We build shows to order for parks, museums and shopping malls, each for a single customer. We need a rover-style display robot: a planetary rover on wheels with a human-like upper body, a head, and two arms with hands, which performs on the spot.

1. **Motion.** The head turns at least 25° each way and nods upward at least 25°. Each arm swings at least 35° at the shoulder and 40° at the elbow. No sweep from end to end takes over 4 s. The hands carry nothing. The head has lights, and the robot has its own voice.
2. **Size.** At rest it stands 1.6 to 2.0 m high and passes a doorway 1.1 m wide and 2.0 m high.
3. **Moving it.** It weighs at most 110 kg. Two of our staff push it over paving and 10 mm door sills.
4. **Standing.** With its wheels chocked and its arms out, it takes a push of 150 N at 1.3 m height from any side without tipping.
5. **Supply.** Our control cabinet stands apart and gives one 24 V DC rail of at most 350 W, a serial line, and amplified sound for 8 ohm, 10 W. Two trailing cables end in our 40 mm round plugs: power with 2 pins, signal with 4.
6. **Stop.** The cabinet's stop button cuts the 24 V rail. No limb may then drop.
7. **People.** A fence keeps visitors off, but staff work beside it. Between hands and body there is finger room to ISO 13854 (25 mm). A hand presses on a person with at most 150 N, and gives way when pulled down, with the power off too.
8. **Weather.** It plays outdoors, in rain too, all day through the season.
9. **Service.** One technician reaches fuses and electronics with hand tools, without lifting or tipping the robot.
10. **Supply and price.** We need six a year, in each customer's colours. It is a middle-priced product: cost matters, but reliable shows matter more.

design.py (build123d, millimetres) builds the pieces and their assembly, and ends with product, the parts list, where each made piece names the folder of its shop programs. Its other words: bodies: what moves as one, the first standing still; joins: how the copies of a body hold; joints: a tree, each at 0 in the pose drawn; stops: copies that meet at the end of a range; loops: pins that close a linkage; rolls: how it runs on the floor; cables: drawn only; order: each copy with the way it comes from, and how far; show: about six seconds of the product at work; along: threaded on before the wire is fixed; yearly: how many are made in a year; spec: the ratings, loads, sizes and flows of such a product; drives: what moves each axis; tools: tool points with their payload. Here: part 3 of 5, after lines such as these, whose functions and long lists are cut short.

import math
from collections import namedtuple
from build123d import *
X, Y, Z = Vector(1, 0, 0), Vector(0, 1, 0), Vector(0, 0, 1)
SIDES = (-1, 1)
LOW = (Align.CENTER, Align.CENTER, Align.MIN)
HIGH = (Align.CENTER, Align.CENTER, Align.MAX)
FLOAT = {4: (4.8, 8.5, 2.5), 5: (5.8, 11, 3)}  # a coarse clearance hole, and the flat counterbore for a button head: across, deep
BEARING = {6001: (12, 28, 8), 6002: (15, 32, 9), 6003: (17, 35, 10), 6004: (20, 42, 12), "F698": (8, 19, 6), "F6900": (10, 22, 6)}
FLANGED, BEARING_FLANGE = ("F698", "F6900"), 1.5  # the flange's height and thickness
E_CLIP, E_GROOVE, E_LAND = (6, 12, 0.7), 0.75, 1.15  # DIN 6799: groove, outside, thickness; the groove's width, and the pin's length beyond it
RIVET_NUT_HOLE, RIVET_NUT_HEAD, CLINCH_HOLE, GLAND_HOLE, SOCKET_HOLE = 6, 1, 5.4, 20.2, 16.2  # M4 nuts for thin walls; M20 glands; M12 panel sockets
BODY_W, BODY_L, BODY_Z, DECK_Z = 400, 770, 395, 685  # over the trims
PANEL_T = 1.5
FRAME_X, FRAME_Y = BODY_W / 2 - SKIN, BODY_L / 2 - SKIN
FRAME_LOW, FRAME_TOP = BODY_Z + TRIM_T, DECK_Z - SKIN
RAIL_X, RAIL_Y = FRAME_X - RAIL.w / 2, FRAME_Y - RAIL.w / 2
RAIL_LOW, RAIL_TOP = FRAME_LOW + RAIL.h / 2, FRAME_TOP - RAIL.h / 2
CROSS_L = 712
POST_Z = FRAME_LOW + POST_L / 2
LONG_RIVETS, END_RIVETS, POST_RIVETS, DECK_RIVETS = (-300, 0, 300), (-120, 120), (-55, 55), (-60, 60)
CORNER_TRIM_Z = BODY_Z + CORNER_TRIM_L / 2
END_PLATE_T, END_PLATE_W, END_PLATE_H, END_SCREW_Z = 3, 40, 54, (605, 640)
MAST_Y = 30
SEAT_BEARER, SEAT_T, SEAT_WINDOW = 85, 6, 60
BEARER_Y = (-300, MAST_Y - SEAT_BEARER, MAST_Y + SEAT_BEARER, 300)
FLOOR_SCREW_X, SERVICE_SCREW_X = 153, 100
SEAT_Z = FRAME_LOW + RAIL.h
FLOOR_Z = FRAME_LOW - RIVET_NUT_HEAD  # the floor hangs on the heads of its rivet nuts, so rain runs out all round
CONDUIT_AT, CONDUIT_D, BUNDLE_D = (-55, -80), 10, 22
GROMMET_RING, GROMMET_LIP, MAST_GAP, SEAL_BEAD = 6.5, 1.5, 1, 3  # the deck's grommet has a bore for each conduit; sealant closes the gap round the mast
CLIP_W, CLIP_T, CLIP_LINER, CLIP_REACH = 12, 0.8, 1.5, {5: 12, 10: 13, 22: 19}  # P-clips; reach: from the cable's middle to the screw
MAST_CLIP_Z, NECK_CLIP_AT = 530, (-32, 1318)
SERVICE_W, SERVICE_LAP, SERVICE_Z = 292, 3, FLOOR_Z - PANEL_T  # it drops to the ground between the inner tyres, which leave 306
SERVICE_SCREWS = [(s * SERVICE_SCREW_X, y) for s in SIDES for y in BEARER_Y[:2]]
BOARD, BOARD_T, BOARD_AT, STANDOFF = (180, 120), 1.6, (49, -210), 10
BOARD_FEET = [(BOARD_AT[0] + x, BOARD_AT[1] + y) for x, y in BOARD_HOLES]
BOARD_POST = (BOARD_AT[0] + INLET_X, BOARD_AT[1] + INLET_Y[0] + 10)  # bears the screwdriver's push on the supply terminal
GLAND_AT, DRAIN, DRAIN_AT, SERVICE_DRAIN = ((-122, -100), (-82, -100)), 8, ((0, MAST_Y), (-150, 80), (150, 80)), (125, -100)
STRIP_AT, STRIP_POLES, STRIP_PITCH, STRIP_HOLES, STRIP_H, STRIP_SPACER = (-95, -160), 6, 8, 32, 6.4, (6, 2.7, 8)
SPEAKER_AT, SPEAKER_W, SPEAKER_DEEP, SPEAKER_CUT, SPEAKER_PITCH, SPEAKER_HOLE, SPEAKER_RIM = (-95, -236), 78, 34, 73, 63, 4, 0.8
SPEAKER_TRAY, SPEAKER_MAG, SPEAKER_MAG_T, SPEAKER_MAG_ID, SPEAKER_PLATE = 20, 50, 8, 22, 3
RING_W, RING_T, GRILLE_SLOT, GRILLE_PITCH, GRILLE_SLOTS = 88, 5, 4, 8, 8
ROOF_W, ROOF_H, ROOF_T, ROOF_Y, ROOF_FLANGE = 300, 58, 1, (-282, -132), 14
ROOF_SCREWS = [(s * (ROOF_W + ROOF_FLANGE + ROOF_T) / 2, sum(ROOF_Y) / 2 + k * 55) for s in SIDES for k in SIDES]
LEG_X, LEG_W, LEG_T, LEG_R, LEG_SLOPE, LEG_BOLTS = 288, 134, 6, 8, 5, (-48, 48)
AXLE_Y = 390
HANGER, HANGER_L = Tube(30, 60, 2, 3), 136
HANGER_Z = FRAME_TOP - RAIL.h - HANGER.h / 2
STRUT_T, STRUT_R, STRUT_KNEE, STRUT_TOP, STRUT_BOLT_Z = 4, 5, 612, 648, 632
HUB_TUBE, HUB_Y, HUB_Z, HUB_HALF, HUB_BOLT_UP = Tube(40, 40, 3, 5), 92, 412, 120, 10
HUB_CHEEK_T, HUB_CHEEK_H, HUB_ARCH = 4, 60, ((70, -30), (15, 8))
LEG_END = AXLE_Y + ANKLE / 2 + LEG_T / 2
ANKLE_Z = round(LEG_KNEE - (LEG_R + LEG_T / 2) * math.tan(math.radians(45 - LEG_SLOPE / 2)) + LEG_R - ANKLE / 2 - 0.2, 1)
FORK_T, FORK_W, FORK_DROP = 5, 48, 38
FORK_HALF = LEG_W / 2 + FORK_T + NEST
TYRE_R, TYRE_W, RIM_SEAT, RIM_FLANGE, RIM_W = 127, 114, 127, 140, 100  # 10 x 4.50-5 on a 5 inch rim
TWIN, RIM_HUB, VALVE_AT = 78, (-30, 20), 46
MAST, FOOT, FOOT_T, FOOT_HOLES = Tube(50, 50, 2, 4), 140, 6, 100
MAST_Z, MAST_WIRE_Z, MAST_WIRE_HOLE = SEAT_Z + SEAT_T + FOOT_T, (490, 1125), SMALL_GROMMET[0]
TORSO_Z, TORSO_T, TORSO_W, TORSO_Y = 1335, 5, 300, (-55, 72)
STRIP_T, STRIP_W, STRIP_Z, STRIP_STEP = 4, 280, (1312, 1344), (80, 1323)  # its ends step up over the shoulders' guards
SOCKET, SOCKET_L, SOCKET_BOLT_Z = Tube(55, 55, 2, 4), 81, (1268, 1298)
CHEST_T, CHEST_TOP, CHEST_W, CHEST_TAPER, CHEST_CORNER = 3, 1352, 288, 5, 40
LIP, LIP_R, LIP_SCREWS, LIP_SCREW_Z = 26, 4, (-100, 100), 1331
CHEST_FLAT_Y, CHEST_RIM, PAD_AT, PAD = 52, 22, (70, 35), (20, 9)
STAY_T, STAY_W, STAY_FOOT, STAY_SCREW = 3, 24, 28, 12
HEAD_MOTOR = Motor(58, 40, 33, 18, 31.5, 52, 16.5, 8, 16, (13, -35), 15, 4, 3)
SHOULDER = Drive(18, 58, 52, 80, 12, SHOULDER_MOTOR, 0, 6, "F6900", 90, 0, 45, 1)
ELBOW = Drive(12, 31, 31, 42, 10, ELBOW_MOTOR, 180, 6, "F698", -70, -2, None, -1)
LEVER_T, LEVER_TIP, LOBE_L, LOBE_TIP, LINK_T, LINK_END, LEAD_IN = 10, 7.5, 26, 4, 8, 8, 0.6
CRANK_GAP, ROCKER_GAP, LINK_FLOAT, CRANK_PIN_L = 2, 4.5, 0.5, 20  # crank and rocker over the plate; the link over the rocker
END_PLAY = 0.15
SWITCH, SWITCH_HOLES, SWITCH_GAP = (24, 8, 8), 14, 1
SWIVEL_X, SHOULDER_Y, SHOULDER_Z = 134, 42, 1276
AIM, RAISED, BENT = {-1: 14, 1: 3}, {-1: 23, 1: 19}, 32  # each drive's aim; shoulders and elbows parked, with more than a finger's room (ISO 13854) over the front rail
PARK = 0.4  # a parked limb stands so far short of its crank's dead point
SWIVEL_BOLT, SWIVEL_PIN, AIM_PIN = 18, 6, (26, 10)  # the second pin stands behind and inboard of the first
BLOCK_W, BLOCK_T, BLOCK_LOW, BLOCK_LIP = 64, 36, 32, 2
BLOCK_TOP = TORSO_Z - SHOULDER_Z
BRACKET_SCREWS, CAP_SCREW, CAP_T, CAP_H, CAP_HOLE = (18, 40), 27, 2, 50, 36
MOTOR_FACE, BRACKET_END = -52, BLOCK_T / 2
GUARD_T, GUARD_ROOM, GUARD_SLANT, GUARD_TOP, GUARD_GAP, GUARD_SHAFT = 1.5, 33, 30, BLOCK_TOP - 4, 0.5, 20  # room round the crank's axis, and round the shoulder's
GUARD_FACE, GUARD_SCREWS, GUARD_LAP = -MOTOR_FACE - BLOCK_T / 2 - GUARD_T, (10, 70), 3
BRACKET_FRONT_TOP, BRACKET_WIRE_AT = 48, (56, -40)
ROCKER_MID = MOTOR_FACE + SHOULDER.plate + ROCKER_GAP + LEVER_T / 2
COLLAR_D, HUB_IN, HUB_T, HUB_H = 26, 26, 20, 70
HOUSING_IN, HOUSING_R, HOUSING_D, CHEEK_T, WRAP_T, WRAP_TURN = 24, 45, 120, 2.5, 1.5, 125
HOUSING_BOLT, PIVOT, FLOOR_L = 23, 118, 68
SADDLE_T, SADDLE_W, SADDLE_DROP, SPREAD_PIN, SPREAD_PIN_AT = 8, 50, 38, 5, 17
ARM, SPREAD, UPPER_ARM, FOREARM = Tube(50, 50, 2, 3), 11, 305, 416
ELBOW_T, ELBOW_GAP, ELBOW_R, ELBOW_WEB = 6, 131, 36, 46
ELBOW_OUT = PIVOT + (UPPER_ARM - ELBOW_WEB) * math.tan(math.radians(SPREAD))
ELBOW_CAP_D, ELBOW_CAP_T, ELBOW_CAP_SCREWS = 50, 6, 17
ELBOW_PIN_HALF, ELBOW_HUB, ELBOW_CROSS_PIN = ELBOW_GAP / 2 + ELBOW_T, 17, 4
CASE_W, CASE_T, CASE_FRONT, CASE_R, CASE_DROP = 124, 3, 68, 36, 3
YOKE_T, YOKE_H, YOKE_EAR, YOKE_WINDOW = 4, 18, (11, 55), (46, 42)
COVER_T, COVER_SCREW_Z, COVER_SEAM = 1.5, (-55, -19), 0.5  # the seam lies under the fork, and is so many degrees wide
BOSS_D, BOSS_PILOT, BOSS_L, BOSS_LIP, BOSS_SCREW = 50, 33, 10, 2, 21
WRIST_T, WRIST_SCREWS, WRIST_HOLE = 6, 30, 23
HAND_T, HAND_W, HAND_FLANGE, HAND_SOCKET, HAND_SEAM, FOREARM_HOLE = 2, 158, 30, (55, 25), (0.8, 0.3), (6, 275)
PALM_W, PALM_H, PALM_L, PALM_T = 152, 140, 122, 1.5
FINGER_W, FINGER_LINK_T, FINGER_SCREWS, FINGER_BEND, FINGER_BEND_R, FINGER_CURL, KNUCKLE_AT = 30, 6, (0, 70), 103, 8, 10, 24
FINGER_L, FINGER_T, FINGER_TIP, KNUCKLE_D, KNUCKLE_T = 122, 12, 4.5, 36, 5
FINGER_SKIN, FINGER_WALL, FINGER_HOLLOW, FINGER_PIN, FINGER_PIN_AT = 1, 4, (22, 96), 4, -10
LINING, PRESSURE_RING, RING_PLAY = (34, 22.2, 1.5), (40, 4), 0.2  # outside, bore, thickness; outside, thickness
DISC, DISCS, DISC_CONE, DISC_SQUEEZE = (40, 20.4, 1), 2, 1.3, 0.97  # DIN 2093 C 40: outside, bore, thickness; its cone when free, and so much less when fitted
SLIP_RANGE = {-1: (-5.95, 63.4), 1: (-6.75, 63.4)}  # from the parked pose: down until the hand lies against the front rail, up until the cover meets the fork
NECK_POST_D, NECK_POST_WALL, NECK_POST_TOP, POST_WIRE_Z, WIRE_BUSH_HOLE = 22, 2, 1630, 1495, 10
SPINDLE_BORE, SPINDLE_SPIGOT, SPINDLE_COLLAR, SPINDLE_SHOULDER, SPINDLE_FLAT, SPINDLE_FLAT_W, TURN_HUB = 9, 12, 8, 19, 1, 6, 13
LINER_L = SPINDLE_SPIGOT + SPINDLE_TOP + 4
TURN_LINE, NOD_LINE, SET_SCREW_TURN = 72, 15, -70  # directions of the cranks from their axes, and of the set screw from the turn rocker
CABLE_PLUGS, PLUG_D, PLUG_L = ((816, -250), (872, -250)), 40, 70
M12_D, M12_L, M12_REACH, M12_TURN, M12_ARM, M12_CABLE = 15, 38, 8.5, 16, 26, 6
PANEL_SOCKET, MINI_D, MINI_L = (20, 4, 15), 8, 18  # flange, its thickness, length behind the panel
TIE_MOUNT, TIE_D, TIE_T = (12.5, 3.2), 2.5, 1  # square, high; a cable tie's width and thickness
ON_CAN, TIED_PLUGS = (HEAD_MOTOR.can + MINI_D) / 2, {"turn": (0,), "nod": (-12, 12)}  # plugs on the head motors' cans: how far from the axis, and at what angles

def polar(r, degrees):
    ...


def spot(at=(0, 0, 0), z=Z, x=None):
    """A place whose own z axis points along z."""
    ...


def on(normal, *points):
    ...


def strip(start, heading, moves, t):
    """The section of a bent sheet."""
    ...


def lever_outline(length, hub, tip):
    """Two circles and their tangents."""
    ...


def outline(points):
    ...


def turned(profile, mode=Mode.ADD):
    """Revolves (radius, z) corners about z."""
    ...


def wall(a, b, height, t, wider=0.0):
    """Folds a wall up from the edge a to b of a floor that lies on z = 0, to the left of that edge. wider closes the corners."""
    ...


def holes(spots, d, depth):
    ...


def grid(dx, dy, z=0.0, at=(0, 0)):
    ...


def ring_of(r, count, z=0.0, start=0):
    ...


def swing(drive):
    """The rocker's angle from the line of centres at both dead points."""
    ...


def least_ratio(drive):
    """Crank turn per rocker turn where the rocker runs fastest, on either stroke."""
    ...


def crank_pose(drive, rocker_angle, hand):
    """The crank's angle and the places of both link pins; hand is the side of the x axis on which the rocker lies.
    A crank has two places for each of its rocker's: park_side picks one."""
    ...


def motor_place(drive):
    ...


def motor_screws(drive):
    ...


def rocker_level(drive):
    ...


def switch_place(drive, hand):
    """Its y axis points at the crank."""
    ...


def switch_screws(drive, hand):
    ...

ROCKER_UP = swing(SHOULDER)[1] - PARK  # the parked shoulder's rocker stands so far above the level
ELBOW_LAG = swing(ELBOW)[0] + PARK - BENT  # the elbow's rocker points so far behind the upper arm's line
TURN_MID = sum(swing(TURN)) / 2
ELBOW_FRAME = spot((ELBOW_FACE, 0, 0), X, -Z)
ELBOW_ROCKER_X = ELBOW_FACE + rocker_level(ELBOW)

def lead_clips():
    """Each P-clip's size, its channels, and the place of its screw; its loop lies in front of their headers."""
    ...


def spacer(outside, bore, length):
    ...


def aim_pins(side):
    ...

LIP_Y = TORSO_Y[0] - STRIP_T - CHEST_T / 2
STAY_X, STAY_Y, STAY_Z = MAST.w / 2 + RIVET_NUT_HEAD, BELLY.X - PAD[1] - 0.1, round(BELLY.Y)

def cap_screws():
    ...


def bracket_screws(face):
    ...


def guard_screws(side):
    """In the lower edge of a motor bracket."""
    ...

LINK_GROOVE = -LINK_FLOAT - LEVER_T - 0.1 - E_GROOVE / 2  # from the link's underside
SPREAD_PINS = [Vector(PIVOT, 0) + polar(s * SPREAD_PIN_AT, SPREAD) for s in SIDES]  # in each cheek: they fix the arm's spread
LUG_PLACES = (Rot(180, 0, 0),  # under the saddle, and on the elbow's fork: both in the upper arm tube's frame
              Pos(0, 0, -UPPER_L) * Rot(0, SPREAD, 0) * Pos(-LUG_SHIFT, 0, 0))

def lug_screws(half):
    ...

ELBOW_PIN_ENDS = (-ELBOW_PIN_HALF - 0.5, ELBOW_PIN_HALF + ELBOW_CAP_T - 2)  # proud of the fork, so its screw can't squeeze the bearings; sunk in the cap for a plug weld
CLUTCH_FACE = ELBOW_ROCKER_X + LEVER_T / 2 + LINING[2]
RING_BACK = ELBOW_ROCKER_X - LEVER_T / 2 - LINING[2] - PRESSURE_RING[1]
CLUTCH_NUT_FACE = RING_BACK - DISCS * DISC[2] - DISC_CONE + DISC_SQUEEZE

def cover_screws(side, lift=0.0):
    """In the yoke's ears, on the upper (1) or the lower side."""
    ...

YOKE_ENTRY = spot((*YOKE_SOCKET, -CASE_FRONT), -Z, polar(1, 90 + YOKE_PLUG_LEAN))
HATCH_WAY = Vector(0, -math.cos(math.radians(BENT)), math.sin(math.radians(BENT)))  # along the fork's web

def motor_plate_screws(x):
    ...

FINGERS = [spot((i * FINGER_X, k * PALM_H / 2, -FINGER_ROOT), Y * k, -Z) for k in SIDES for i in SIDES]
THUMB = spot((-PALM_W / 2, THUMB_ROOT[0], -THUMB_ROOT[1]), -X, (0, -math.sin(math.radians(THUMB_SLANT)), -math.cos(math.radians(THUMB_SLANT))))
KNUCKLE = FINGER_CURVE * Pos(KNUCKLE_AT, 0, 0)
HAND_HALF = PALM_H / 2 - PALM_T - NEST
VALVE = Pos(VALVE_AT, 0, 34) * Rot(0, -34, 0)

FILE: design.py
def make_gearbox(motor):
    with BuildPart() as gearbox:
        with BuildSketch():
            with Locations((motor.nose - motor.length / 2, 0)):
                RectangleRounded(motor.length, motor.width, 3)
        extrude(amount=-motor.height)
        Cylinder(motor.shaft / 2 + 2.5, 1, align=LOW)
        holes(on(Z, (0, 0, 1)), motor.shaft + 0.1, motor.height + 1)
        holes(on(Z, *[(x, k * motor.holes_y, 0) for x in motor.holes_x for k in SIDES]), motor.screw, 2 * motor.screw)
    return gearbox.part


def can_end(motor):
    return Vector(motor.nose - motor.length - motor.can_l, 0, -motor.can_drop)


def make_motor_can(motor):
    with BuildPart() as can:
        with Locations(spot(can_end(motor), X)):
            Cylinder(motor.can / 2, motor.can_l, align=LOW)
            fillet(can.faces().sort_by(Axis.X)[0].edges(), 1.5)
            Cylinder(motor.can / 5, 2.4, align=HIGH)
    return can.part


def make_motor_tags(motor):
    with BuildPart() as tags:
        with Locations(*[can_end(motor) + Vector(-4, k * motor.can / 3, 0) for k in SIDES]):
            Box(8, 0.5, 2.8)
    return tags.part


def make_motor_shaft(motor):
    with BuildPart() as shaft:
        turned([(0, -motor.height), (motor.shaft / 2, -motor.height), (motor.shaft / 2, motor.out - 0.4), (motor.shaft / 2 - 0.4, motor.out), (0, motor.out)])
        holes(on(Y, (0, motor.shaft, motor.out - LEVER_T / 2)), motor.pin, 2 * motor.shaft)
    return shaft.part


def make_home_switch():
    with BuildPart() as switch:
        Box(*SWITCH, align=LOW)
        chamfer(switch.edges().filter_by(Axis.Z), 1)
        holes(on(Z, *[(s * SWITCH_HOLES / 2, 0, SWITCH[2]) for s in SIDES]), 3.2, SWITCH[2])
    return switch.part


def make_grommet(hole, bore, flange, t, bores=((0, 0, 0),)):
    with BuildPart() as grommet:
        turned([(0, 2), (flange / 2 - 1, 2), (flange / 2, 1), (flange / 2, 0), (hole / 2, 0), (hole / 2, -t), (hole / 2 + GROMMET_LIP, -t), (hole / 2 + GROMMET_LIP, -t - 0.5), (hole / 2, -t - 2), (0, -t - 2)])
        with Locations(*bores):
            Hole(bore / 2)
    return grommet.part


def make_mast_seal():
    """The bead of sealant, as it has set."""
    with BuildPart() as bead:
        with BuildSketch():
            RectangleRounded(MAST.w + 2 * MAST_GAP, MAST.h + 2 * MAST_GAP, MAST.r + MAST_GAP)
        extrude(amount=-PANEL_T)
        with BuildSketch():
            RectangleRounded(MAST.w + 2 * SEAL_BEAD, MAST.h + 2 * SEAL_BEAD, MAST.r + SEAL_BEAD)
        extrude(amount=SEAL_BEAD, taper=40)
        with BuildSketch():
            RectangleRounded(MAST.w, MAST.h, MAST.r)
        extrude(amount=SEAL_BEAD, both=True, mode=Mode.SUBTRACT)
    return bead.part


def make_gland(m, af, high, thread, cable):
    with BuildPart() as gland:
        extrude(outline(ring_of(af / math.sqrt(3), 6)), high - 10)
        turned([(0, -thread), (m / 2 - 0.7, -thread), (m / 2, 0.7 - thread), (m / 2, high - 10), (af / 2 - 0.5, high - 10), (af / 2 - 0.5, high - 7), (af / 2 - 2, high - 2), (cable / 2 + 1.5, high), (0, high)])
        Hole(cable / 2)
    return gland.part


def make_rivet_nut():
    """As set in a 2 mm wall."""
    with BuildPart() as nut:
        turned([(2.35, RIVET_NUT_HEAD), (4.5, RIVET_NUT_HEAD), (4.5, 0), (2.95, 0), (2.95, -2), (4, -2), (4, -3.2), (2.95, -3.2), (2.95, -8), (2, -8), (2, -3.5), (2.35, -3.5)])
    return nut.part


def make_clinch_nut():
    with BuildPart() as nut:
        turned([(2, 2), (3.95, 2), (3.95, 0), (CLINCH_HOLE / 2, 0), (CLINCH_HOLE / 2, -0.9), (2, -0.9)])
    return nut.part


def clip_eye(d):
    """The middle of a P-clip's loop, from the foot of its screw."""
    return Vector(-CLIP_REACH[d], 0, d / 2 + CLIP_LINER + CLIP_T)


def make_clip_band(d):
    t, eye, r, bend = CLIP_T, clip_eye(d), d / 2 + CLIP_LINER, 1.5
    fall = math.degrees(math.asin((r - t - bend - 0.2) / (r + bend + t)))
    leg = CLIP_W / 2 - eye.X
    with BuildPart() as band:
        extrude(Plane.XZ * strip((CLIP_W / 2, t / 2), 180, [leg, (-270 - fall, r), (90 + fall, bend), leg - polar(r + bend + t, fall).X], t), CLIP_W / 2, both=True)
        holes(on(Z, (0, 0, 3 * t)), 5.3, 3 * t)
    return band.part


def make_clip_liner(d):
    with BuildPart() as liner:
        extrude(Plane.XZ * strip((clip_eye(d).X, CLIP_T + CLIP_LINER / 2), 180, [(-285, d / 2)], CLIP_LINER), CLIP_W / 2, both=True)
    return liner.part


def make_wire_bush():
    r = WIRE_BUSH_HOLE / 2 + 0.02
    with BuildPart() as bush:
        turned([(r - 0.7, 1.2), (r + 1.5, 1.2), (r + 1.5, 0), (r, 0), (r, -4.5), (r - 0.7, -4.5)])
    return bush.part


def make_tie_mount():
    """The tie goes through it along x."""
    side, high = TIE_MOUNT
    with BuildPart() as mount:
        with BuildSketch():
            RectangleRounded(side, side, 1.5)
        extrude(amount=1)
        Box(0.55 * side, 0.55 * side, high, align=LOW)
        with Locations((0, 0, 1)):
            Box(side, TIE_D + 0.5, 1.3, align=LOW, mode=Mode.SUBTRACT)
    return mount.part


def make_plug_tie(drive):
    angles = TIED_PLUGS[drive]
    with BuildPart() as band:
        with BuildSketch():
            for more, mode in ((TIE_T, Mode.ADD), (0, Mode.SUBTRACT)):
                for a in angles:
                    add(lever_outline(ON_CAN, HEAD_MOTOR.can / 2 + more, MINI_D / 2 + more), a, mode=mode)
                for a in angles[1:]:
                    SlotCenterPoint((polar(ON_CAN, a).X, 0), polar(ON_CAN, a), MINI_D + 2 * more, mode=mode)
        extrude(amount=TIE_D)
    return band.part


def make_spindle_liner():
    return spacer(SPINDLE_BORE - 0.06, SPINDLE_BORE - 1, LINER_L)


def make_pad():
    with BuildPart() as pad:
        Cone(0.42 * PAD[0], PAD[0] / 2, PAD[1], align=HIGH)
    return pad.part


def make_lamp_bezel():
    with BuildPart() as bezel:
        turned([(0, -20), (8, -20), (8, 0), (13, 0), (13, 5), (10, 5), (10, 4), (11, 4), (11, 2), (0, 2)])
    return bezel.part


def make_lamp_lens():
    with BuildPart() as lens:
        turned([(0, 2), (11, 2), (11, 4), (10, 4), (10, 6), (8, 7.5), (0, 8)])
    return lens.part


def make_speaker_frame():
    a, b = SPEAKER_CUT / 2 - 1.5, min(SPEAKER_MAG / 2 + 3, SPEAKER_CUT / 2 - 2)
    with BuildPart() as frame:
        with BuildSketch(Plane.XZ):  # 0.8 mm sheet, pressed to a bowl
            with BuildLine():
                Polyline((0, -SPEAKER_TRAY), (b, -SPEAKER_TRAY), (a + 0.9, 0), (a + 0.9, 0.8), (a, 0.8), (b - 0.9, -SPEAKER_TRAY + 0.8), (0, -SPEAKER_TRAY + 0.8), close=True)
            make_face()
        revolve(axis=Axis.Z)
        with PolarLocations((a + b) / 2, 4):
            with Locations((0, 0, -SPEAKER_TRAY * 0.48)):
                Box(12, SPEAKER_CUT * 0.42, SPEAKER_TRAY * 0.5, mode=Mode.SUBTRACT)  # windows behind the cone
        with BuildSketch():
            with BuildSketch(mode=Mode.PRIVATE) as rounds:
                Circle(SPEAKER_W / 2)
                with GridLocations(SPEAKER_PITCH, SPEAKER_PITCH, 2, 2):
                    Circle(SPEAKER_HOLE)
            make_hull(rounds.sketch.edges())
            Circle(a, mode=Mode.SUBTRACT)
            with GridLocations(SPEAKER_PITCH, SPEAKER_PITCH, 2, 2):
                Circle(SPEAKER_HOLE / 2, mode=Mode.SUBTRACT)
        extrude(amount=0.8)
        with Locations((0, 0, -SPEAKER_TRAY), (0, 0, -SPEAKER_TRAY - SPEAKER_PLATE - SPEAKER_MAG_T)):
            Cylinder(SPEAKER_MAG / 2 - 1, SPEAKER_PLATE, align=(Align.CENTER, Align.CENTER, Align.MAX))
        with Locations((0, 0, -SPEAKER_TRAY)):
            Cylinder(SPEAKER_MAG_ID / 2 - 2, SPEAKER_DEEP - SPEAKER_TRAY, align=(Align.CENTER, Align.CENTER, Align.MAX))  # the pole
    return frame.part


def make_speaker_magnet():
    with BuildPart() as magnet:
        with Locations((0, 0, -SPEAKER_TRAY - SPEAKER_PLATE)):
            Cylinder(SPEAKER_MAG / 2, SPEAKER_MAG_T, align=(Align.CENTER, Align.CENTER, Align.MAX))
            Cylinder(SPEAKER_MAG_ID / 2, SPEAKER_MAG_T, align=(Align.CENTER, Align.CENTER, Align.MAX), mode=Mode.SUBTRACT)
        chamfer(magnet.edges().filter_by(GeomType.CIRCLE), 0.5)
    return magnet.part


def make_speaker_cone():
    a, c, low, roll = SPEAKER_CUT / 2 - 1.5, SPEAKER_MAG_ID / 2 - 1.4, -SPEAKER_TRAY + 2.5, 0.08 * SPEAKER_W
    with BuildPart() as cone:
        with BuildSketch(Plane.XZ):  # edge, half-round roll, cone and dust cap: one curve drawn twice, 0.4 mm apart
            with BuildLine():
                for z in (0.8, 1.2):
                    Line((a + 1.5, z), (a - 0.5, z))
                    ThreePointArc((a - 0.5, z), (a - 0.5 - roll / 2, z + 0.35 * roll), (a - 0.5 - roll, z))
                    Line((a - 0.5 - roll, z), (c, low + z))
                    ThreePointArc((c, low + z), (c / 2, low + z + 0.26 * c), (0, low + z + 0.35 * c))
                Line((a + 1.5, 0.8), (a + 1.5, 1.2))
                Line((0, low + 0.35 * c + 0.8), (0, low + 0.35 * c + 1.2))
            make_face()
        revolve(axis=Axis.Z)
        with BuildSketch(Plane.XY.offset(0.8)):  # the card ring that holds the edge down
            Circle(SPEAKER_W / 2 - 0.5)
            Circle(a + 0.5, mode=Mode.SUBTRACT)
            with GridLocations(SPEAKER_PITCH, SPEAKER_PITCH, 2, 2):
                Circle(SPEAKER_HOLE, mode=Mode.SUBTRACT)
        extrude(amount=1.2)
    return cone.part


def make_speaker_terminals():
    inner = SPEAKER_MAG / 2 - 0.9
    long = min(SPEAKER_CUT / 2 - 0.8, SPEAKER_MAG / 2 + 8) - inner  # so that the tags pass the cut-out
    with BuildPart() as terminals:
        with Locations((0, -inner, -SPEAKER_TRAY)):
            Box(10, 2.8, 1, align=(Align.CENTER, Align.MAX, Align.MAX))  # fibre board under the bowl's floor
        with Locations((-3, -inner, -SPEAKER_TRAY - 1), (3, -inner, -SPEAKER_TRAY - 1)):
            Box(2.4, long, 0.5, align=(Align.CENTER, Align.MAX, Align.MAX))
    return terminals.part

def strip_poles():
    return [((k - (STRIP_POLES - 1) / 2) * STRIP_PITCH, 0, 3.4) for k in range(STRIP_POLES)]


def make_strip_housing():
    with BuildPart() as housing:
        Box(STRIP_POLES * STRIP_PITCH - 3, 5, 2.5, align=LOW)
        with GridLocations(STRIP_PITCH, 1, STRIP_POLES, 1):
            Box(STRIP_PITCH - 1, 16.5, STRIP_H, align=LOW)
            with Locations((0, -4.2), (0, 4.2)):
                Cylinder(3, 13, align=LOW)
        holes(on(Y, *[(x, 9, z) for x, _, z in strip_poles()]), 4.4, 18)
        holes(on(Z, *[(s * STRIP_HOLES / 2, 0, 13) for s in SIDES]), 2.7, 13)
    return housing.part


def make_strip_tubes():
    with BuildPart() as tubes:
        with Locations(*on(Y, *strip_poles())):
            Cylinder(2.2, 13)
            Cylinder(1.4, 13, mode=Mode.SUBTRACT)
    return tubes.part


def make_cable_plug():
    r = PLUG_D / 2
    with BuildPart() as plug:
        turned([(0, 12), (r - 6, 12), (r - 6, 0), (r - 1, 0), (r, 1), (r, 19), (r - 3, 20), (r - 3, 40), (r, 41), (r, 50), (10, 56), (10, PLUG_L), (5.2, PLUG_L), (5.2, 20), (0, 20)])
    return plug.part


def make_panel_socket():
    flange, t, tail = PANEL_SOCKET
    with BuildPart() as socket:
        turned([(0, -tail), (8, -tail), (8, 0), (flange / 2, 0), (flange / 2, t - 0.4), (flange / 2 - 0.4, t), (6, t), (6, t - M12_REACH - 0.5), (0, t - M12_REACH - 0.5)])
    return socket.part


def plug_body(d, length, cable_d):
    """From the mating face to the cable's entry."""
    return [(d / 2, 0), (d / 2, 0.25 * length), (0.42 * d, 0.25 * length), (0.42 * d, 0.7 * length), (cable_d / 2 + 1, length), (cable_d / 2, length)]


def make_m12_plug():
    with BuildPart() as plug:
        turned([(M12_CABLE / 2, -M12_REACH), (6, -M12_REACH), (6, 0), *plug_body(M12_D, M12_L, M12_CABLE)])
    return plug.part


def make_m12_angled_plug():
    with BuildPart() as plug:
        turned([(0, -M12_REACH), (6, -M12_REACH), (6, 0), (M12_D / 2, 0), (M12_D / 2, 8), (0.45 * M12_D, 8), (0.45 * M12_D, M12_TURN + 7), (0, M12_TURN + 7)])
        with Locations(spot((0, 0, M12_TURN), X)):
            Cylinder(0.4 * M12_D, M12_ARM, align=LOW)
        holes(on(X, (M12_ARM, 0, M12_TURN)), M12_CABLE, M12_ARM)
    return plug.part


def make_mini_plug(cable_d):
    """Either half."""
    with BuildPart() as plug:
        turned([(cable_d / 2, 0), *plug_body(MINI_D, MINI_L, cable_d)])
    return plug.part


# ---------------------------------------------------------------- where the copies stand, what they move with, and how they go in
PLACES, BODIES, JOINS, GROUPS, JOINTS, STOPS, LOOPS, DRIVES, WHEELS, TOOLS = {}, {"frame": []}, [], [], [], [], [], [], [], []
HERE, FLIP = Location(), Rot(180, 0, 0)
HANDS = {-1: "left", 1: "right"}
WASHER_T, SMALL_WASHER, SWITCH_WASHER = 1.6, (10, 5.3, 1), (7, 3.2, 0.5)
Linkage = namedtuple("Linkage", "name size drive frame hand angle carrier other")
LINKAGES, COUPLINGS, CANS = {}, {}, {}


def xyz(v):
    return [round(c, 5) + 0.0 for c in Vector(v)]


def point(frame, p=(0, 0, 0)):
    return (frame * Pos(Vector(p))).position


def heading(frame, v=Z):
    return point(frame, v) - point(frame)


def up(z):
    return Pos(0, 0, z)


def behind(at, distance):
    """The place on the far side of a stack, facing the other way."""
    return at * up(-distance) * FLIP


class Build:
    """A sub-assembly with a frame of its own. Each call places copies and notes the step that puts them in."""

    def __init__(self, name, body="frame", frame=HERE):
        self.name, self.body, self.frame, self.steps = name, body, frame, []

    def place(self, piece, at, body=None):
        PLACES.setdefault(piece, []).append(self.frame * at)
        copy = f"{piece}-{len(PLACES[piece])}"
        BODIES.setdefault(body or self.body, []).append(copy)
        return copy

    def step(self, copies, way, travel):
        self.steps.append({"put": copies, "from": xyz(heading(self.frame, way)), "travel": travel})

    def put(self, piece, at=HERE, way=None, travel=60, body=None, **joined):
        """One copy. It comes along its own z axis, unless a way is given."""
        copy = self.place(piece, at, body)
        self.step([copy], way or heading(at), travel)
        JOINS.extend([copy, other, kind] for kind, others in joined.items() for other in others)
        return copy

    def fit(self, piece, places, travel=30, body=None):
        """Screws, nuts and the like: all that come the same way go in one step."""
        copies, ways = [self.place(piece, at, body) for at in places], [xyz(heading(at)) for at in places]
        for way in sorted(set(map(tuple, ways))):
            self.step([copy for copy, w in zip(copies, ways) if tuple(w) == way], way, travel)
        return copies

    def unit(self, parts, way, travel=60):
        """A bought unit: (piece, place, body) for each of its parts."""
        copies = [self.place(*part) for part in parts]
        self.step(copies, way, travel)
        return copies

    def bearing(self, number, at, way, shaft_body, seat):
        inner, outer = self.unit([(f"Bearing {number} inner ring", at, shaft_body), (f"Bearing {number} outer ring", at, None)], way)
        JOINS.append([outer, seat, "press"])
        return inner

    def mount(self, other, way, travel):
        GROUPS.append({"group": other.name, "steps": other.steps})
        self.step(["@" + other.name], way, travel)

    def bolts(self, piece, nut, places, grip, travel):
        self.fit(piece, places, travel)
        self.fit(nut, [behind(at, grip) for at in places], 20)

    def socket(self, at, wall):
        self.put("Panel socket", at, travel=25)
        self.put("Panel socket nut", behind(at, wall), travel=20)

    def coupling(self, name, kind, at, along, way, travel=60):
        """A plug and its socket that hang in a lead, which runs along them to its load."""
        at = spot(at, along)
        COUPLINGS[name] = (self.body, self.frame * at)
        return self.unit([(f"{kind} plug", at, None), (f"{kind} socket", at * FLIP, None)], way, travel)

    def e_clip(self, groove, way, pin, body=None):
        """groove: its middle, with z along the pin."""
        self.put("E-clip 6", spot(point(groove, (0, 0, -E_CLIP[2] / 2)), heading(groove), -way), way, 15, body, snap=[pin])

    def clip(self, d, at, screw):
        self.unit([(f"Clip {d} {part}", at, None) for part in ("band", "liner")], heading(at), 30)
        self.put(screw, at * up(2 * CLIP_T + 0.2), travel=20)

    def within(self, body, frame):
        """The same steps go on, in another frame."""
        inner = Build(self.name, body, self.frame * frame)
        inner.steps = self.steps
        return inner

    def washered(self, piece, places):
        self.fit("Washer M8", places)
        self.fit(piece, [at * up(WASHER_T) for at in places])


def hinge(name, carrier, moves, at, **more):
    JOINTS.append({"name": name, "type": "hinge", "on": carrier, "moves": moves, "at": xyz(at.position), "axis": xyz(heading(at)), **more})


def limb_range(drive, pose):
    """The crank's whole stroke, counted from the pose."""
    least, most = swing(drive)
    return [round(0.015 - pose, 2), round(most - least - 0.015 - pose, 2)]


# Gearmotors: name, rated N m, rpm
GEARMOTORS = {"Shoulder": ("worm gear motor 24 V 12 rpm, 10 N m, 82 x 58, shaft 10 x 18 with a 4 mm cross hole", 10, 12),
              "Elbow": ("worm gear motor 24 V 10 rpm, 5 N m, 58 x 40, shaft 8 x 18 with a 3 mm cross hole", 5, 10),
              "Head": ("worm gear motor 24 V 10 rpm, 3.5 N m, 58 x 40, shaft 8 x 16 with a 3 mm cross hole", 3.5, 10)}
PEAK = 1.4  # times the rated torque, at the drivers' current limits


def fit_motor(build, name, size, drive, frame, hand, angle, other, plate):
    """The gearmotor, its home switch and its crank, on a plate that is there already. Gives the gearbox."""
    LINKAGES[name] = Linkage(name, size, drive, build.frame * frame, hand, angle, build.body, other)
    motor, crank_body, (_, torque, rpm), ratio = drive.motor, f"{name} crank", GEARMOTORS[size], least_ratio(drive)
    at_motor, at_crank = frame * motor_place(drive), frame * Pos(drive.centres, 0, 0) * Rot(0, 0, crank_pose(drive, angle, hand)[0])
    if drive.bearing:
        build.bearing(drive.bearing, at_crank * up(drive.plate + BEARING_FLANGE - BEARING[drive.bearing][2]), heading(frame), crank_body, plate)
    gearbox, CANS[name], _, shaft = build.unit([*[(f"{size} motor {part}", at_motor, None) for part in ("gearbox", "can", "tags")], (f"{size} motor shaft", at_crank, crank_body)], -heading(frame))
    screw, sunk = (f"Screw M{motor.screw}x10", FLOAT[motor.screw][2]) if drive.bearing else (f"Countersunk screw M{motor.screw}x8", 0)
    build.fit(screw, [frame * at * up(-sunk) for at in motor_screws(drive)])
    build.put("Home switch", frame * switch_place(drive, hand))
    seats = [frame * at * up(SWITCH[2]) for at in switch_screws(drive, hand)]
    build.fit("Washer M3", seats)
    build.fit("Cap screw M3x12", [at * up(SWITCH_WASHER[2]) for at in seats])
    middle = at_crank * up(drive.plate + CRANK_GAP + LEVER_T / 2) * (FLIP if hand < 0 else HERE)  # turned over, a crank has its lobe on the other side
    lever = Build(crank_body, crank_body, build.frame * middle * up(-LEVER_T / 2))
    arm = lever.put(f"{size} crank")
    lever.put("Link bush", Pos(drive.crank, 0, 0), travel=20, press=[arm])
    build.mount(lever, heading(frame), 30)
    build.put(f"Spring pin {motor.pin}x{CRANK_PIN_L}", middle * spot((0, CRANK_PIN_L / 2, 0), Y), travel=25, body=crank_body, press=[shaft, arm])
    hinge(crank_body, build.body, crank_body, build.frame * at_crank)
    # There is no brake but the worm, which locks itself
    DRIVES.append({"joint": name, "by": [gearbox, shaft], "rated": math.floor(torque * ratio), "peak": math.floor(PEAK * torque * ratio), "speed": round(6 * rpm / ratio), "brake": True})
    return gearbox


def bushed(build, name, piece, drive, at, body):
    """A rocker with its bush, as a group."""
    lever = Build(f"{name} rocker", body, build.frame * at)
    lever.put("Link bush", Pos(drive.rocker, 0, -LEVER_T / 2), travel=20, press=[lever.put(piece)])
    return lever


def fit_link(build, name, piece=None):
    """The link with its two pins goes into the bushes of crank and rocker, and an E-clip behind the rocker keeps it there."""
    _, size, drive, frame, hand, angle, _, other = LINKAGES[name]
    _, pin, tip = crank_pose(drive, angle, hand)
    level, body = rocker_level(drive), f"{name} link"
    bar = Build(body, body, frame * spot(pin + Z * (level + LEVER_T / 2 + LINK_FLOAT), Z, tip - pin))
    eye = bar.put(piece or f"{size} link")
    pins = [bar.put("Link pin", Pos(x, 0, 0), travel=25, press=[eye]) for x in (0, drive.link)]
    local = build.frame.inverse() * frame
    build.mount(bar, heading(local), 15)
    build.e_clip(build.frame.inverse() * bar.frame * Pos(drive.link, 0, LINK_GROOVE), heading(local, (tip - X * drive.centres).normalized()), pins[1], body)
    hinge(body, f"{name} crank", body, frame * Pos(pin + Z * level))
    LOOPS.append({"between": [body, other], "at": xyz(point(frame, tip + Z * level)), "axis": xyz(heading(frame))})


CORNERS = {(1, 1): 0, (-1, 1): 90, (-1, -1): 180, (1, -1): 270}


def body_frame():
    b = Build("body frame")
    low = {i: b.put("Long rail", spot((i * RAIL_X, 0, RAIL_LOW), Y, X * i), Z) for i in SIDES}
    bearers = [b.put("Bearer", spot((0, y, RAIL_LOW), X, -Z), Z, weld=low.values()) for y in BEARER_Y]
    b.put("Mast seat", Pos(0, MAST_Y, SEAT_Z), weld=bearers[1:3])
    cross = {}
    for j in SIDES:
        posts = [b.put("Corner post", Pos(i * RAIL_X, j * RAIL_Y, POST_Z) * Rot(0, 0, CORNERS[i, j]), Y * j, weld=[low[i]]) for i in SIDES]
        b.put("End rail", spot((0, j * RAIL_Y, RAIL_LOW), X * j, Y * j), Y * j, weld=posts)
        cross[j] = b.put("Cross rail", spot((0, j * RAIL_Y, RAIL_TOP), X * j, Y * j), Z, weld=posts)
        for i in SIDES:
            hanger = b.put("Hanger", spot((i * LEG_X, j * RAIL_Y, HANGER_Z), X * j, Y * j), -Z, weld=[cross[j]])
            for x in LEG_BOLTS:
                b.put("Hanger sleeve", spot((i * LEG_X + x, j * (RAIL_Y - HANGER.w / 2), STRUT_BOLT_Z), Y * j), weld=[hanger])
            b.put("Rail end", spot((i * (CROSS_L + END_PLATE_T) / 2, j * RAIL_Y, RAIL_TOP), X * i, Y * i), weld=[cross[j], hanger])
    for i in SIDES:
        b.put("Long rail", spot((i * RAIL_X, 0, RAIL_TOP), Y, X * i), Z, weld=cross.values())
    for y, bearer in zip(BEARER_Y, bearers):
        for x in [s * FLOOR_SCREW_X for s in SIDES] + [x for x, row in SERVICE_SCREWS if row == y]:
            b.put("Rivet nut", spot((x, y, FRAME_LOW), -Z), travel=20, stake=[bearer])
    b.fit("Screw M4x6", [spot((i * (CROSS_L / 2 + END_PLATE_T), j * RAIL_Y, z), X * i) for i in SIDES for j in SIDES for z in END_SCREW_Z])
    return b


MAST_CLIP = spot((-MAST.w / 2 - RIVET_NUT_HEAD, MAST_Y, MAST_CLIP_Z), -X, Y)
NECK_CLIP = spot((NECK_CLIP_AT[0], TORSO_Y[0] - STRIP_T, NECK_CLIP_AT[1]), -Y, -X)


def fit_mast(b):
    mast = Build("mast", frame=Pos(0, MAST_Y, 0))
    tube = mast.put("Mast", up(MAST_Z), weld=[mast.put("Mast foot", up(MAST_Z - FOOT_T))])
    for z in SOCKET_BOLT_Z:
        mast.put("Mast insert", spot((0, -MAST.h / 2, z), -Y), travel=70, weld=[tube])
    b.mount(mast, Z, 320)
    b.bolts("Cap screw M10x25", "Lock nut M10", on(Z, *grid(FOOT_HOLES, FOOT_HOLES, MAST_Z, (0, MAST_Y))), FOOT_T + SEAT_T, 40)
    b.put("Rivet nut", MAST_CLIP * up(-RIVET_NUT_HEAD), travel=20, stake=[tube])
    b.clip(BUNDLE_D, MAST_CLIP, "Screw M4x12")
    return tube


def fit_panels(b, mast):
    deck = b.put("Deck", up(FRAME_TOP), travel=700)
    seal = b.place("Mast seal", Pos(0, MAST_Y, FRAME_TOP + PANEL_T))
    b.steps.append({"put": [seal], "in_place": "poured"})
    JOINS.extend([seal, other, "glue"] for other in (deck, mast))
    b.put("Deck grommet", Pos(*CONDUIT_AT, FRAME_TOP + PANEL_T), glue=[deck])  # bedded in the same sealant
    b.fit("Small grommet", on(-Y, *[(0, MAST_Y - MAST.h / 2, z) for z in MAST_WIRE_Z]))
    for s in SIDES:
        b.put("Side panel", spot((s * FRAME_X, 0, 0), X * s, Y * s), -Z, 320)
        b.put("End panel", spot((0, s * FRAME_Y, 0), Y * s, -X * s))
    for s in SIDES:
        b.put("Top trim", spot((s * BODY_W / 2, 0, DECK_Z), Y * s, -Z), Z)
        b.put("Low trim", spot((s * BODY_W / 2, 0, BODY_Z), -Y * s, Z), -Z)
        b.put("End trim", spot((0, s * BODY_L / 2, BODY_Z), X * s, Z), -Z)
    for (i, j), turn in CORNERS.items():
        b.put("Corner trim", Pos(i * BODY_W / 2, j * BODY_L / 2, CORNER_TRIM_Z) * Rot(0, 0, turn + 180), Y * j)
    for s in SIDES:
        b.put("Rail cap", Pos(0, s * RAIL_Y, RAIL_TOP) * Rot(0, 0, 90 - 90 * s), Z)
        sides = [(y, z) for y in LONG_RIVETS for z in (RAIL_LOW, RAIL_TOP)] + [(k * RAIL_Y, POST_Z + z) for k in SIDES for z in POST_RIVETS]
        ends = [(x, z) for x in END_RIVETS for z in (RAIL_LOW, RAIL_TOP)] + [(k * RAIL_X, POST_Z + z) for k in SIDES for z in POST_RIVETS]
        b.fit("Blind rivet", on(X * s, *[(s * BODY_W / 2, y, z) for y, z in sides]) + on(Y * s, *[(x, s * BODY_L / 2, z) for x, z in ends])
              + on(Z, *[(x, s * RAIL_Y, DECK_Z) for x in DECK_RIVETS]))


SPEAKER_PLACE = Pos(*SPEAKER_AT, RING_T + SPEAKER_RIM) * FLIP


def fit_floor(b):
    floor = Build("floor", frame=up(FLOOR_Z))
    floor.put("Floor", up(-PANEL_T))
    floor.put("Drip cover")
    floor.bolts("Screw M3x6", "Nut M3", on(-Z, *[(*p, -PANEL_T) for p in ROOF_SCREWS]), PANEL_T + ROOF_T, 30)
    b.mount(floor, -Z, 80)
    b.fit("Screw M4x12", on(-Z, *[(s * FLOOR_SCREW_X, y, SERVICE_Z) for s in SIDES for y in BEARER_Y]))


def fit_service_tray(b):
    """It goes up between the tyres, the way it comes down."""
    tray = Build("service tray", frame=up(SERVICE_Z))
    sheet = tray.put("Service tray", up(-PANEL_T))
    for _, _, at in lead_clips():
        tray.put("Clinch nut", behind(Pos(at), PANEL_T), travel=10, press=[sheet])
    feet = on(Z, *BOARD_FEET)
    tray.fit("Standoff", feet)
    tray.put("Board post", Pos(BOARD_POST))
    tray.fit("Screw M3x6", [behind(at, PANEL_T) for at in (*feet, Pos(BOARD_POST))])
    tray.put("Driver board", Pos(*BOARD_AT, STANDOFF))
    tray.fit("Screw M3x6", [at * up(STANDOFF + BOARD_T) for at in feet])
    tray.put("Speaker ring", Pos(SPEAKER_AT))
    tray.unit([(f"Speaker {part}", SPEAKER_PLACE, None) for part in ("frame", "magnet", "cone", "terminals")], Z)
    tray.bolts("Screw M3x12", "Nut M3", on(-Z, *grid(SPEAKER_PITCH, SPEAKER_PITCH, -PANEL_T, SPEAKER_AT)), PANEL_T + RING_T + SPEAKER_RIM, 30)
    feet = on(Z, *[(STRIP_AT[0] + s * STRIP_HOLES / 2, STRIP_AT[1]) for s in SIDES])
    tray.fit("Strip spacer", feet)
    tray.unit([(part, Pos(*STRIP_AT, STRIP_SPACER[2]), None) for part in ("Terminal strip housing", "Terminal strip tubes")], Z)
    tray.bolts("Cap screw M2.5x20", "Nut M2.5", [at * up(STRIP_SPACER[2] + STRIP_H) for at in feet], STRIP_H + STRIP_SPACER[2] + PANEL_T, 30)
    tray.fit("Cable gland", [behind(at, PANEL_T) for at in on(Z, *GLAND_AT)])
    tray.fit("Gland nut", on(Z, *GLAND_AT))
    for d, _, at in lead_clips():
        tray.clip(d, Pos(at), "Screw M4x6")
    b.mount(tray, -Z, 360)
    b.fit("Screw M4x12", on(-Z, *[(*p, SERVICE_Z - PANEL_T) for p in SERVICE_SCREWS]))


def fit_wheel(b, name, at):
    """at: the tyre's middle, with z away from the stem."""
    wheel, (inner, outer), width = Build(name, name, b.frame * at), RIM_HUB, BEARING[6003][2]
    rim, tyre, _ = wheel.unit([("Rim", HERE, None), ("Tyre", HERE, None), ("Valve", VALVE, None)], Z)
    wheel.bearing(6003, up(inner), -Z, "frame", rim)
    wheel.put("Wheel spacer", up(inner + width), travel=90, body="frame")
    wheel.bearing(6003, up(outer - width), Z, "frame", rim)
    b.mount(wheel, heading(at), 110)
    b.put("Lock nut M14", at * up(outer))
    hinge(name, "frame", name, Pos(wheel.frame.position) * spot(z=X))
    WHEELS.append([name, tyre])


def side_frame(s):
    side = HANDS[s]
    b = Build(f"{side} side frame", frame=Pos(s * LEG_X, 0, 0))
    strut = b.put("Strut")
    tubes = [b.put("Hub tube", spot((0, j * HUB_Y, HUB_Z), X), -Z, weld=[strut]) for j in SIDES]
    legs = [b.put("Leg", Rot(0, 0, 90 - 90 * j), -Z, weld=[tube]) for j, tube in zip(SIDES, tubes)]
    for k in SIDES:
        b.put("Hub cheek", spot((k * LEG_W / 2, 0, HUB_Z), X * k, Y * k), weld=[strut, *tubes, *legs])
    b.bolts("Cap screw M8x150", "Nut M8", on(X * s, *[(s * (LEG_W / 2 + HUB_CHEEK_T), j * HUB_Y, HUB_Z + HUB_BOLT_UP) for j in SIDES]), LEG_W + 2 * HUB_CHEEK_T, 160)
    for j, end in zip(SIDES, ("rear", "front")):
        ankle, axle = Pos(0, j * AXLE_Y, ANKLE_Z), Pos(0, j * AXLE_Y, TYRE_R)
        b.put("Ankle block", ankle * spot(z=X * j, x=Y * j), -Z)
        b.washered("Screw M8x16", on(Y * j, *[(x, j * (LEG_END + LEG_T / 2), ANKLE_Z) for x in LEG_BOLTS]))
        u = Build(f"{side} {end} fork", frame=b.frame)
        back = u.put("Wheel fork", ankle)
        u.put("King pin", ankle * up(FORK_T - FORK_DROP), weld=[back])
        u.put("Axle", axle * spot(z=X), -Z, weld=[u.put("Stem", axle, -Z, weld=[back])])
        b.mount(u, -Z, 70)
        b.fit("Screw M8x16", [ankle * spot((k * FORK_HALF, 0, 0), X * k) for k in SIDES])
        for k, which in ((-s, "inner"), (s, "outer")):
            fit_wheel(b, f"{side} {end} {which} wheel", axle * spot((k * TWIN, 0, 0), X * k))
    return b


def fit_torso(b):
    torso = Build("torso")
    plate = torso.put("Torso plate", up(TORSO_Z))
    torso.put("Torso strip", spot((0, TORSO_Y[0], 0), -Y, X), weld=[plate])
    rear = MAST_Y - MAST.h / 2 - SOCKET.wall  # the screws draw the mast against the socket's rear wall
    torso.put("Mast socket", Pos(0, rear + SOCKET.h / 2, TORSO_Z - SOCKET_L), -Z, weld=[plate])
    torso.put("Neck tube", Pos(0, MAST_Y, TORSO_Z + TORSO_T), weld=[plate])
    b.mount(torso, Z, 100)
    b.fit("Screw M8x16", on(-Y, *[(0, rear, z) for z in SOCKET_BOLT_Z]))
    b.clip(CONDUIT_D, NECK_CLIP, "Screw M4x6")
    return plate


CRADLE = {s: Pos(s * SWIVEL_X, SHOULDER_Y, SHOULDER_Z) * Rot(0, 0, AIM[s]) for s in SIDES}
UPPER = {s: CRADLE[s] * Rot(RAISED[s], 0, 0) for s in SIDES}
LOWER = {s: UPPER[s] * Pos(s * ELBOW_OUT, 0, -UPPER_ARM) * Rot(BENT, 0, 0) for s in SIDES}
ARM_PLUGS = {-1: LOWER[-1] * Pos(*HAND_SOCKET, PANEL_SOCKET[1] - FOREARM), 1: LOWER[1] * YOKE_ENTRY * up(PANEL_SOCKET[1])}


def fit_shoulder_drive(b, s, plate):
    side, outward = HANDS[s], spot(z=X * s, x=Y * s)
    name, arm, width = f"{side} shoulder", f"{side} upper arm", BEARING[6004][2]
    d, raised, frame = Build(f"{name} drive", frame=CRADLE[s]), Rot(RAISED[s], 0, 0), spot((s * MOTOR_FACE, 0, 0), X * s, -Y)
    block = d.put("Bearing block", outward)
    d.bearing(6004, outward * up(BLOCK_LIP - BLOCK_T / 2), X * s, arm, block)
    d.put("Block spacer", outward * up(BLOCK_LIP - BLOCK_T / 2 + width), body=arm)
    d.bearing(6004, outward * up(BLOCK_T / 2 - width), X * s, arm, block)
    d.put("Bearing cap", outward * up(BLOCK_T / 2))
    d.fit("Screw M4x10", [outward * at * up(CAP_T) for at in cap_screws()])
    shaft = d.put(f"{side.capitalize()} shoulder shaft", raised * outward, travel=80, body=arm)
    d.put("Rocker spacer", outward * up(ROCKER_MID + LEVER_T / 2 + END_PLAY), -X * s, body=arm)
    bracket = Build(f"{name} bracket", frame=d.frame)
    web = bracket.put(f"{side.capitalize()} motor bracket", frame)
    bracket.put("Wire bush", frame * Pos(BRACKET_WIRE_AT[0], s * BRACKET_WIRE_AT[1], SHOULDER.plate), travel=20, press=[web])
    fit_motor(bracket, name, "Shoulder", SHOULDER, frame, -s, ROCKER_UP, arm, web)
    bracket.mount(bushed(bracket, name, "Shoulder rocker", SHOULDER, spot((s * ROCKER_MID, 0, 0), -X, (0, *tuple(polar(1, 180 - ROCKER_UP))[:2])), arm), X * s, 60)
    fit_link(bracket, name)
    d.mount(bracket, -X * s, 90)
    d.fit("Screw M6x16", [frame * Pos(-SHOULDER.plate, 0, -MOTOR_FACE) * at for at in bracket_screws(-1)])
    d.put("Spring pin 5x28", spot((s * ROCKER_MID, 0, -14), -Z), body=arm, press=[shaft])
    d.put(f"{side.capitalize()} shoulder guard", frame * up(GUARD_FACE) * FLIP, Vector(0, -0.6, -0.8), 120)
    d.fit("Screw M3x6", [frame * at * up(GUARD_T) for at in guard_screws(s)])
    hub = d.put("Shoulder hub", raised * Pos(s * (HUB_IN + HUB_T / 2), 0, 0), X * s, body=arm)
    d.put("Spring pin 6x40", raised * Pos(s * (HUB_IN + HUB_T / 2), 0, 20), body=arm, press=[shaft, hub])
    b.mount(d, -Z, 110)
    for at in aim_pins(s):
        b.put("Spring pin 6x30", CRADLE[s] * up(BLOCK_TOP + TORSO_T) * at, press=[block, plate])
    b.washered("Screw M8x20", [CRADLE[s] * Pos(0, k * SWIVEL_BOLT, BLOCK_TOP + TORSO_T) for k in SIDES])
    hinge(name, "frame", arm, CRADLE[s] * spot(z=X), range=limb_range(SHOULDER, PARK))


def fit_hand(b, side):
    wrist = up(-FOREARM)
    back = Build(f"{side} hand plate", b.body, b.frame * wrist)
    plate = back.put(f"{side.capitalize()} hand plate")
    for root in FINGERS:
        back.put("Clinch nut", behind(root, PALM_H / 2 - HAND_HALF + HAND_T), travel=10, press=[plate])
    back.put("Small grommet")
    if side == "left":
        back.socket(Pos(HAND_SOCKET), HAND_T)
    b.mount(back, -Z, 40)
    b.fit("Screw M5x8", [wrist * at for at in on(-Z, *grid(WRIST_SCREWS, WRIST_SCREWS, -HAND_T))])
    hand = Build(f"{side} hand", b.body, b.frame * wrist)
    hand.put("Palm", up(-PALM_L))
    for k, root in enumerate((*FINGERS, THUMB)):
        finger, top = Build(f"{side} finger {k + 1}", b.body, hand.frame * root), KNUCKLE * up(FINGER_LINK_T)
        core_ = finger.put("Finger", KNUCKLE * up(-FINGER_SKIN))
        for z, way_ in ((0, 1), (-FINGER_SKIN - FINGER_T, -1)):
            finger.put("Finger skin", KNUCKLE * up(z), heading(KNUCKLE) * way_, 20, glue=[core_])
        bar = finger.put("Finger link", way=heading(KNUCKLE))
        finger.put("Spring pin 4x20", top * Pos(FINGER_PIN_AT, 0, 0), travel=25, press=[bar])
        if root is THUMB:
            finger.put("Screw M5x30", top)
        else:
            finger.put("Knuckle", top)
            finger.put("Countersunk screw M5x35", top * up(KNUCKLE_T))
        finger.put("Washer M5", behind(KNUCKLE, FINGER_T + 2 * FINGER_SKIN), travel=20)
        finger.put("Lock nut M5", behind(KNUCKLE, FINGER_T + 2 * FINGER_SKIN + SMALL_WASHER[2]), travel=20)
        hand.mount(finger, heading(root), 40)
    nutted = [root * Pos(FINGER_SCREWS[1], 0, 0) for root in (*FINGERS, THUMB)] + [THUMB]
    hand.fit("Countersunk screw M4x12", [at * up(FINGER_LINK_T) for at in nutted])
    for at in nutted:  # out through the palm's open end
        hand.steps.append({"put": [hand.place("Nut M4", behind(at, PALM_T))], "path": [xyz(heading(hand.frame * at) * -15), xyz(heading(hand.frame) * PALM_L)]})
    b.mount(hand, -Z, 60)
    b.fit("Countersunk screw M4x12", [wrist * root * up(FINGER_LINK_T) for root in FINGERS])
    TOOLS.append({"on": plate, "at": xyz(point(hand.frame, (0, 0, -PALM_L))), "payload_kg": 0})


def elbow_clutch(name, arm, lever, frame):
    """Stacked and set to its torque on the bench. Gives the group, its hub, and a lining and the rocker that it grips."""
    c = Build(f"{name} clutch", arm, frame)
    hub = c.put("Clutch hub")
    lining = c.put("Clutch lining", up(CLUTCH_FACE - LINING[2]), -Z)
    rocker_ = bushed(c, name, "Elbow rocker", ELBOW, up(ELBOW_ROCKER_X) * Rot(0, 0, -ELBOW_LAG), lever)
    c.mount(rocker_, -Z, 60)
    c.put("Clutch lining", up(RING_BACK + PRESSURE_RING[1]), -Z)
    c.put("Pressure ring", up(RING_BACK), -Z)
    for k in range(DISCS):
        c.put("Disc spring", up(RING_BACK - k * DISC[2]) * FLIP)
    c.put("Thin nut M20x1", up(CLUTCH_NUT_FACE) * FLIP)
    return c, hub, [lining, BODIES[lever][0]]


def forearm(s):
    side = HANDS[s]
    name, arm, lever, b = f"{side} elbow", f"{side} upper arm", f"{side} elbow rocker", Build(f"{side} forearm", f"{side} forearm", LOWER[s])
    case = b.put(f"{side.capitalize()} elbow yoke")
    for k in SIDES:
        b.put("Elbow cheek", Pos(k * (CASE_W - CASE_T) / 2, 0, 0), X * k, weld=[case])
    b.put("Wrist plate", up(-FOREARM), -Z, weld=[b.put("Forearm", HERE, -Z, weld=[case])])
    if s > 0:
        b.socket(YOKE_ENTRY, YOKE_T)
    d = Build(f"{name} drive", b.body, b.frame)
    fit_motor(d, name, "Elbow", ELBOW, ELBOW_FRAME, -1, BENT + ELBOW_LAG, lever, d.put("Elbow motor plate", ELBOW_FRAME))
    clutch, hub, pressed = elbow_clutch(name, arm, lever, b.frame * Rot(-BENT, 0, 0) * spot(z=X, x=-Z))
    d.mount(clutch, X, 60)
    fit_link(d, name)
    cheeks = [spot((k * (CASE_W / 2 - BOSS_L), 0, 0), X * k) for k in SIDES]
    for at in cheeks:
        boss = b.put("Elbow boss", at, -heading(at), 40)
        b.fit("Screw M4x8", [at * screw for screw in on(Z, *ring_of(BOSS_SCREW, 4, BOSS_L, 45))])
        b.bearing(6001, at * up(BOSS_LIP), heading(at), arm, boss)
    b.mount(d, Z, 200)
    b.fit("Screw M4x6", motor_plate_screws(ARM.w / 2))
    b.coupling(f"{name} motor", "Two-pin", (-34, -18, -36), (3, 0, -8), Z, 110)
    b.coupling(f"{name} switch", "Three-pin", (0, 25, -14), X, Z)
    cover = b.put("Elbow cover", way=Y, travel=50)
    b.fit("Screw M4x6", cover_screws(1, COVER_T))
    fit_hand(b, side)
    hinge(f"{name} slip", arm, lever, LOWER[s] * spot(z=X), range=list(SLIP_RANGE[s]), holds_by=pressed)
    hinge(name, arm, b.body, LOWER[s] * spot(z=X), range=limb_range(ELBOW, PARK))
    return b, hub, cover


HAND_RESTS = {-1: ["Palm-1", "Rail end-3"], 1: ["Finger link-6", "Screw M8x45-7"]}  # where a hand that is pulled down lands

def fit_arm(b, s):
    side, arm = HANDS[s], f"{HANDS[s]} upper arm"
    a = Build(f"{side} arm", arm, UPPER[s] * Rot(0, 0, 90 - 90 * s))
    saddle, elbow = Pos(PIVOT, 0, 0) * Rot(0, -SPREAD, 0), Pos(ELBOW_OUT, 0, -UPPER_ARM)
    tube, down = saddle * up(-SADDLE_DROP), -heading(saddle)
    a.put("Upper arm", tube)
    ends = {}
    for piece, at, lug, way in (("Arm saddle", saddle * Rot(0, 0, 90), LUG_PLACES[0], -down), ("Elbow fork", elbow * FLIP, LUG_PLACES[1], down)):
        end = Build(f"{side} {piece.lower()}", arm, a.frame)
        ends[piece] = end.put(piece, at)
        end.put("Arm lug", tube * lug, weld=[ends[piece]])
        a.mount(end, way, 40)
        a.fit("Screw M5x8", [tube * lug * screw for screw in lug_screws(ARM.h / 2)])
    for k in SIDES:
        a.put("Elbow shim", elbow * spot((k * ELBOW_GAP / 2, 0, 0), X * k), -X * k, 20, press=[ends["Elbow fork"]])
    lower, hub, cover = forearm(s)
    a.mount(lower, heading(a.frame.inverse() * LOWER[s], -Z), 110)
    pin = Build(f"{side} elbow pin", arm, a.frame * elbow * spot(z=X, x=Z))
    shank_ = pin.put("Elbow pin")
    pin.put("Elbow cap", up(ELBOW_PIN_HALF), weld=[shank_])
    a.mount(pin, X, 160)
    axis = elbow * spot(z=X, x=Z)
    a.fit("Countersunk screw M5x12", [axis * at for at in on(Z, *ring_of(ELBOW_CAP_SCREWS, 4, ELBOW_PIN_HALF + ELBOW_CAP_T, 45))])
    a.put("Large washer M6", behind(axis, -ELBOW_PIN_ENDS[0]))
    a.put("Screw M6x12", behind(axis, WASHER_T - ELBOW_PIN_ENDS[0]))
    a.put("Spring pin 4x20", elbow * Rot(0, 0, 90 - 90 * s) * spot((0, -10, 0), -Y), press=[shank_, hub])
    STOPS.extend({"joint": f"{side} elbow slip", "at": at, "between": pair} for at, pair in zip(SLIP_RANGE[s], (HAND_RESTS[s], [cover, ends["Elbow fork"]])))
    case = a.within(f"{side} forearm", a.frame.inverse() * LOWER[s])  # the case stays open until the clutch is pinned
    case.put("Elbow hatch", way=HATCH_WAY, travel=80)
    case.fit("Screw M4x6", cover_screws(-1, COVER_T))
    housing = Build(f"{side} shoulder housing", arm, a.frame)
    wrap = housing.put("Shoulder wrap")
    floor = housing.put("Shoulder floor", Pos(HOUSING_IN + 2, 0, -HOUSING_R), -Z)
    cheeks = [housing.put("Shoulder cheek", spot((0, k * (HOUSING_D - CHEEK_T) / 2, 0), -Y, X), Y * k, weld=[wrap, floor]) for k in SIDES]
    a.mount(housing, -down, 110)
    for k, cheek in zip(SIDES, cheeks):
        for p in SPREAD_PINS:
            a.put("Spring pin 5x12", spot((p.X, k * HOUSING_D / 2, p.Y), Y * k), travel=20, press=[cheek, ends["Arm saddle"]])
    a.fit("Screw M8x12", [spot((PIVOT, k * HOUSING_D / 2, 0), Y * k) for k in SIDES])
    b.mount(a, heading(a.frame, X), 60)
    b.fit("Screw M8x16", [a.frame * spot((HUB_IN + HUB_T / 2, k * HOUSING_D / 2, j * HOUSING_BOLT), Y * k) for k in SIDES for j in SIDES], body=arm)
    b.put("Elbow plug" if s > 0 else "Wrist plug", ARM_PLUGS[s], travel=20, body=f"{side} forearm")


def fit_chest(b, plate, mast):
    for s in SIDES:
        b.put("Rubber pad", spot((s * PAD_AT[0], PAD_AT[1], TORSO_Z + TORSO_T), -Z), Z, glue=[plate])
    chest = Build("chest")
    shell = chest.put("Chest shell")
    for s in SIDES:
        chest.put("Chest rim", Pos(s * CHEST_W / 2, 0, CHEST_TOP) * Rot(0, s * CHEST_TAPER, 0) * spot((-s * CHEST_T, 0, -CHEST_TOP), X, Y), -Y, weld=[shell])
    b.mount(chest, Z, 450)
    b.fit("Screw M4x8", on(-Y, *[(x, LIP_Y - CHEST_T / 2, LIP_SCREW_Z) for x in LIP_SCREWS]))
    feet = on(X, *[(STAY_X, MAST_Y + s * STAY_SCREW, STAY_Z) for s in SIDES])
    for at in feet:
        b.put("Rivet nut", at * up(-RIVET_NUT_HEAD), travel=20, stake=[mast])
    stay = Build("chest stay", frame=up(STAY_Z))
    stay.put("Rubber pad", spot((STAY_X + STAY_FOOT - PAD[0] / 2 - 1, STAY_Y, 0), -Y), Y, glue=[stay.put("Chest stay")])
    b.mount(stay, -Y, 160)
    b.fit("Screw M4x12", [at * up(STAY_T) for at in feet])


NECK_AXIS = Pos(0, MAST_Y, 0)
POST_ENTRY = 225  # the wires enter the post from the left rear
ROCKER_LINE = Rot(0, 0, TURN_LINE - TURN_MID)
SET_SCREW_LINE = ROCKER_LINE * Rot(0, 0, SET_SCREW_TURN + 180)  # the screw lies on its -x axis
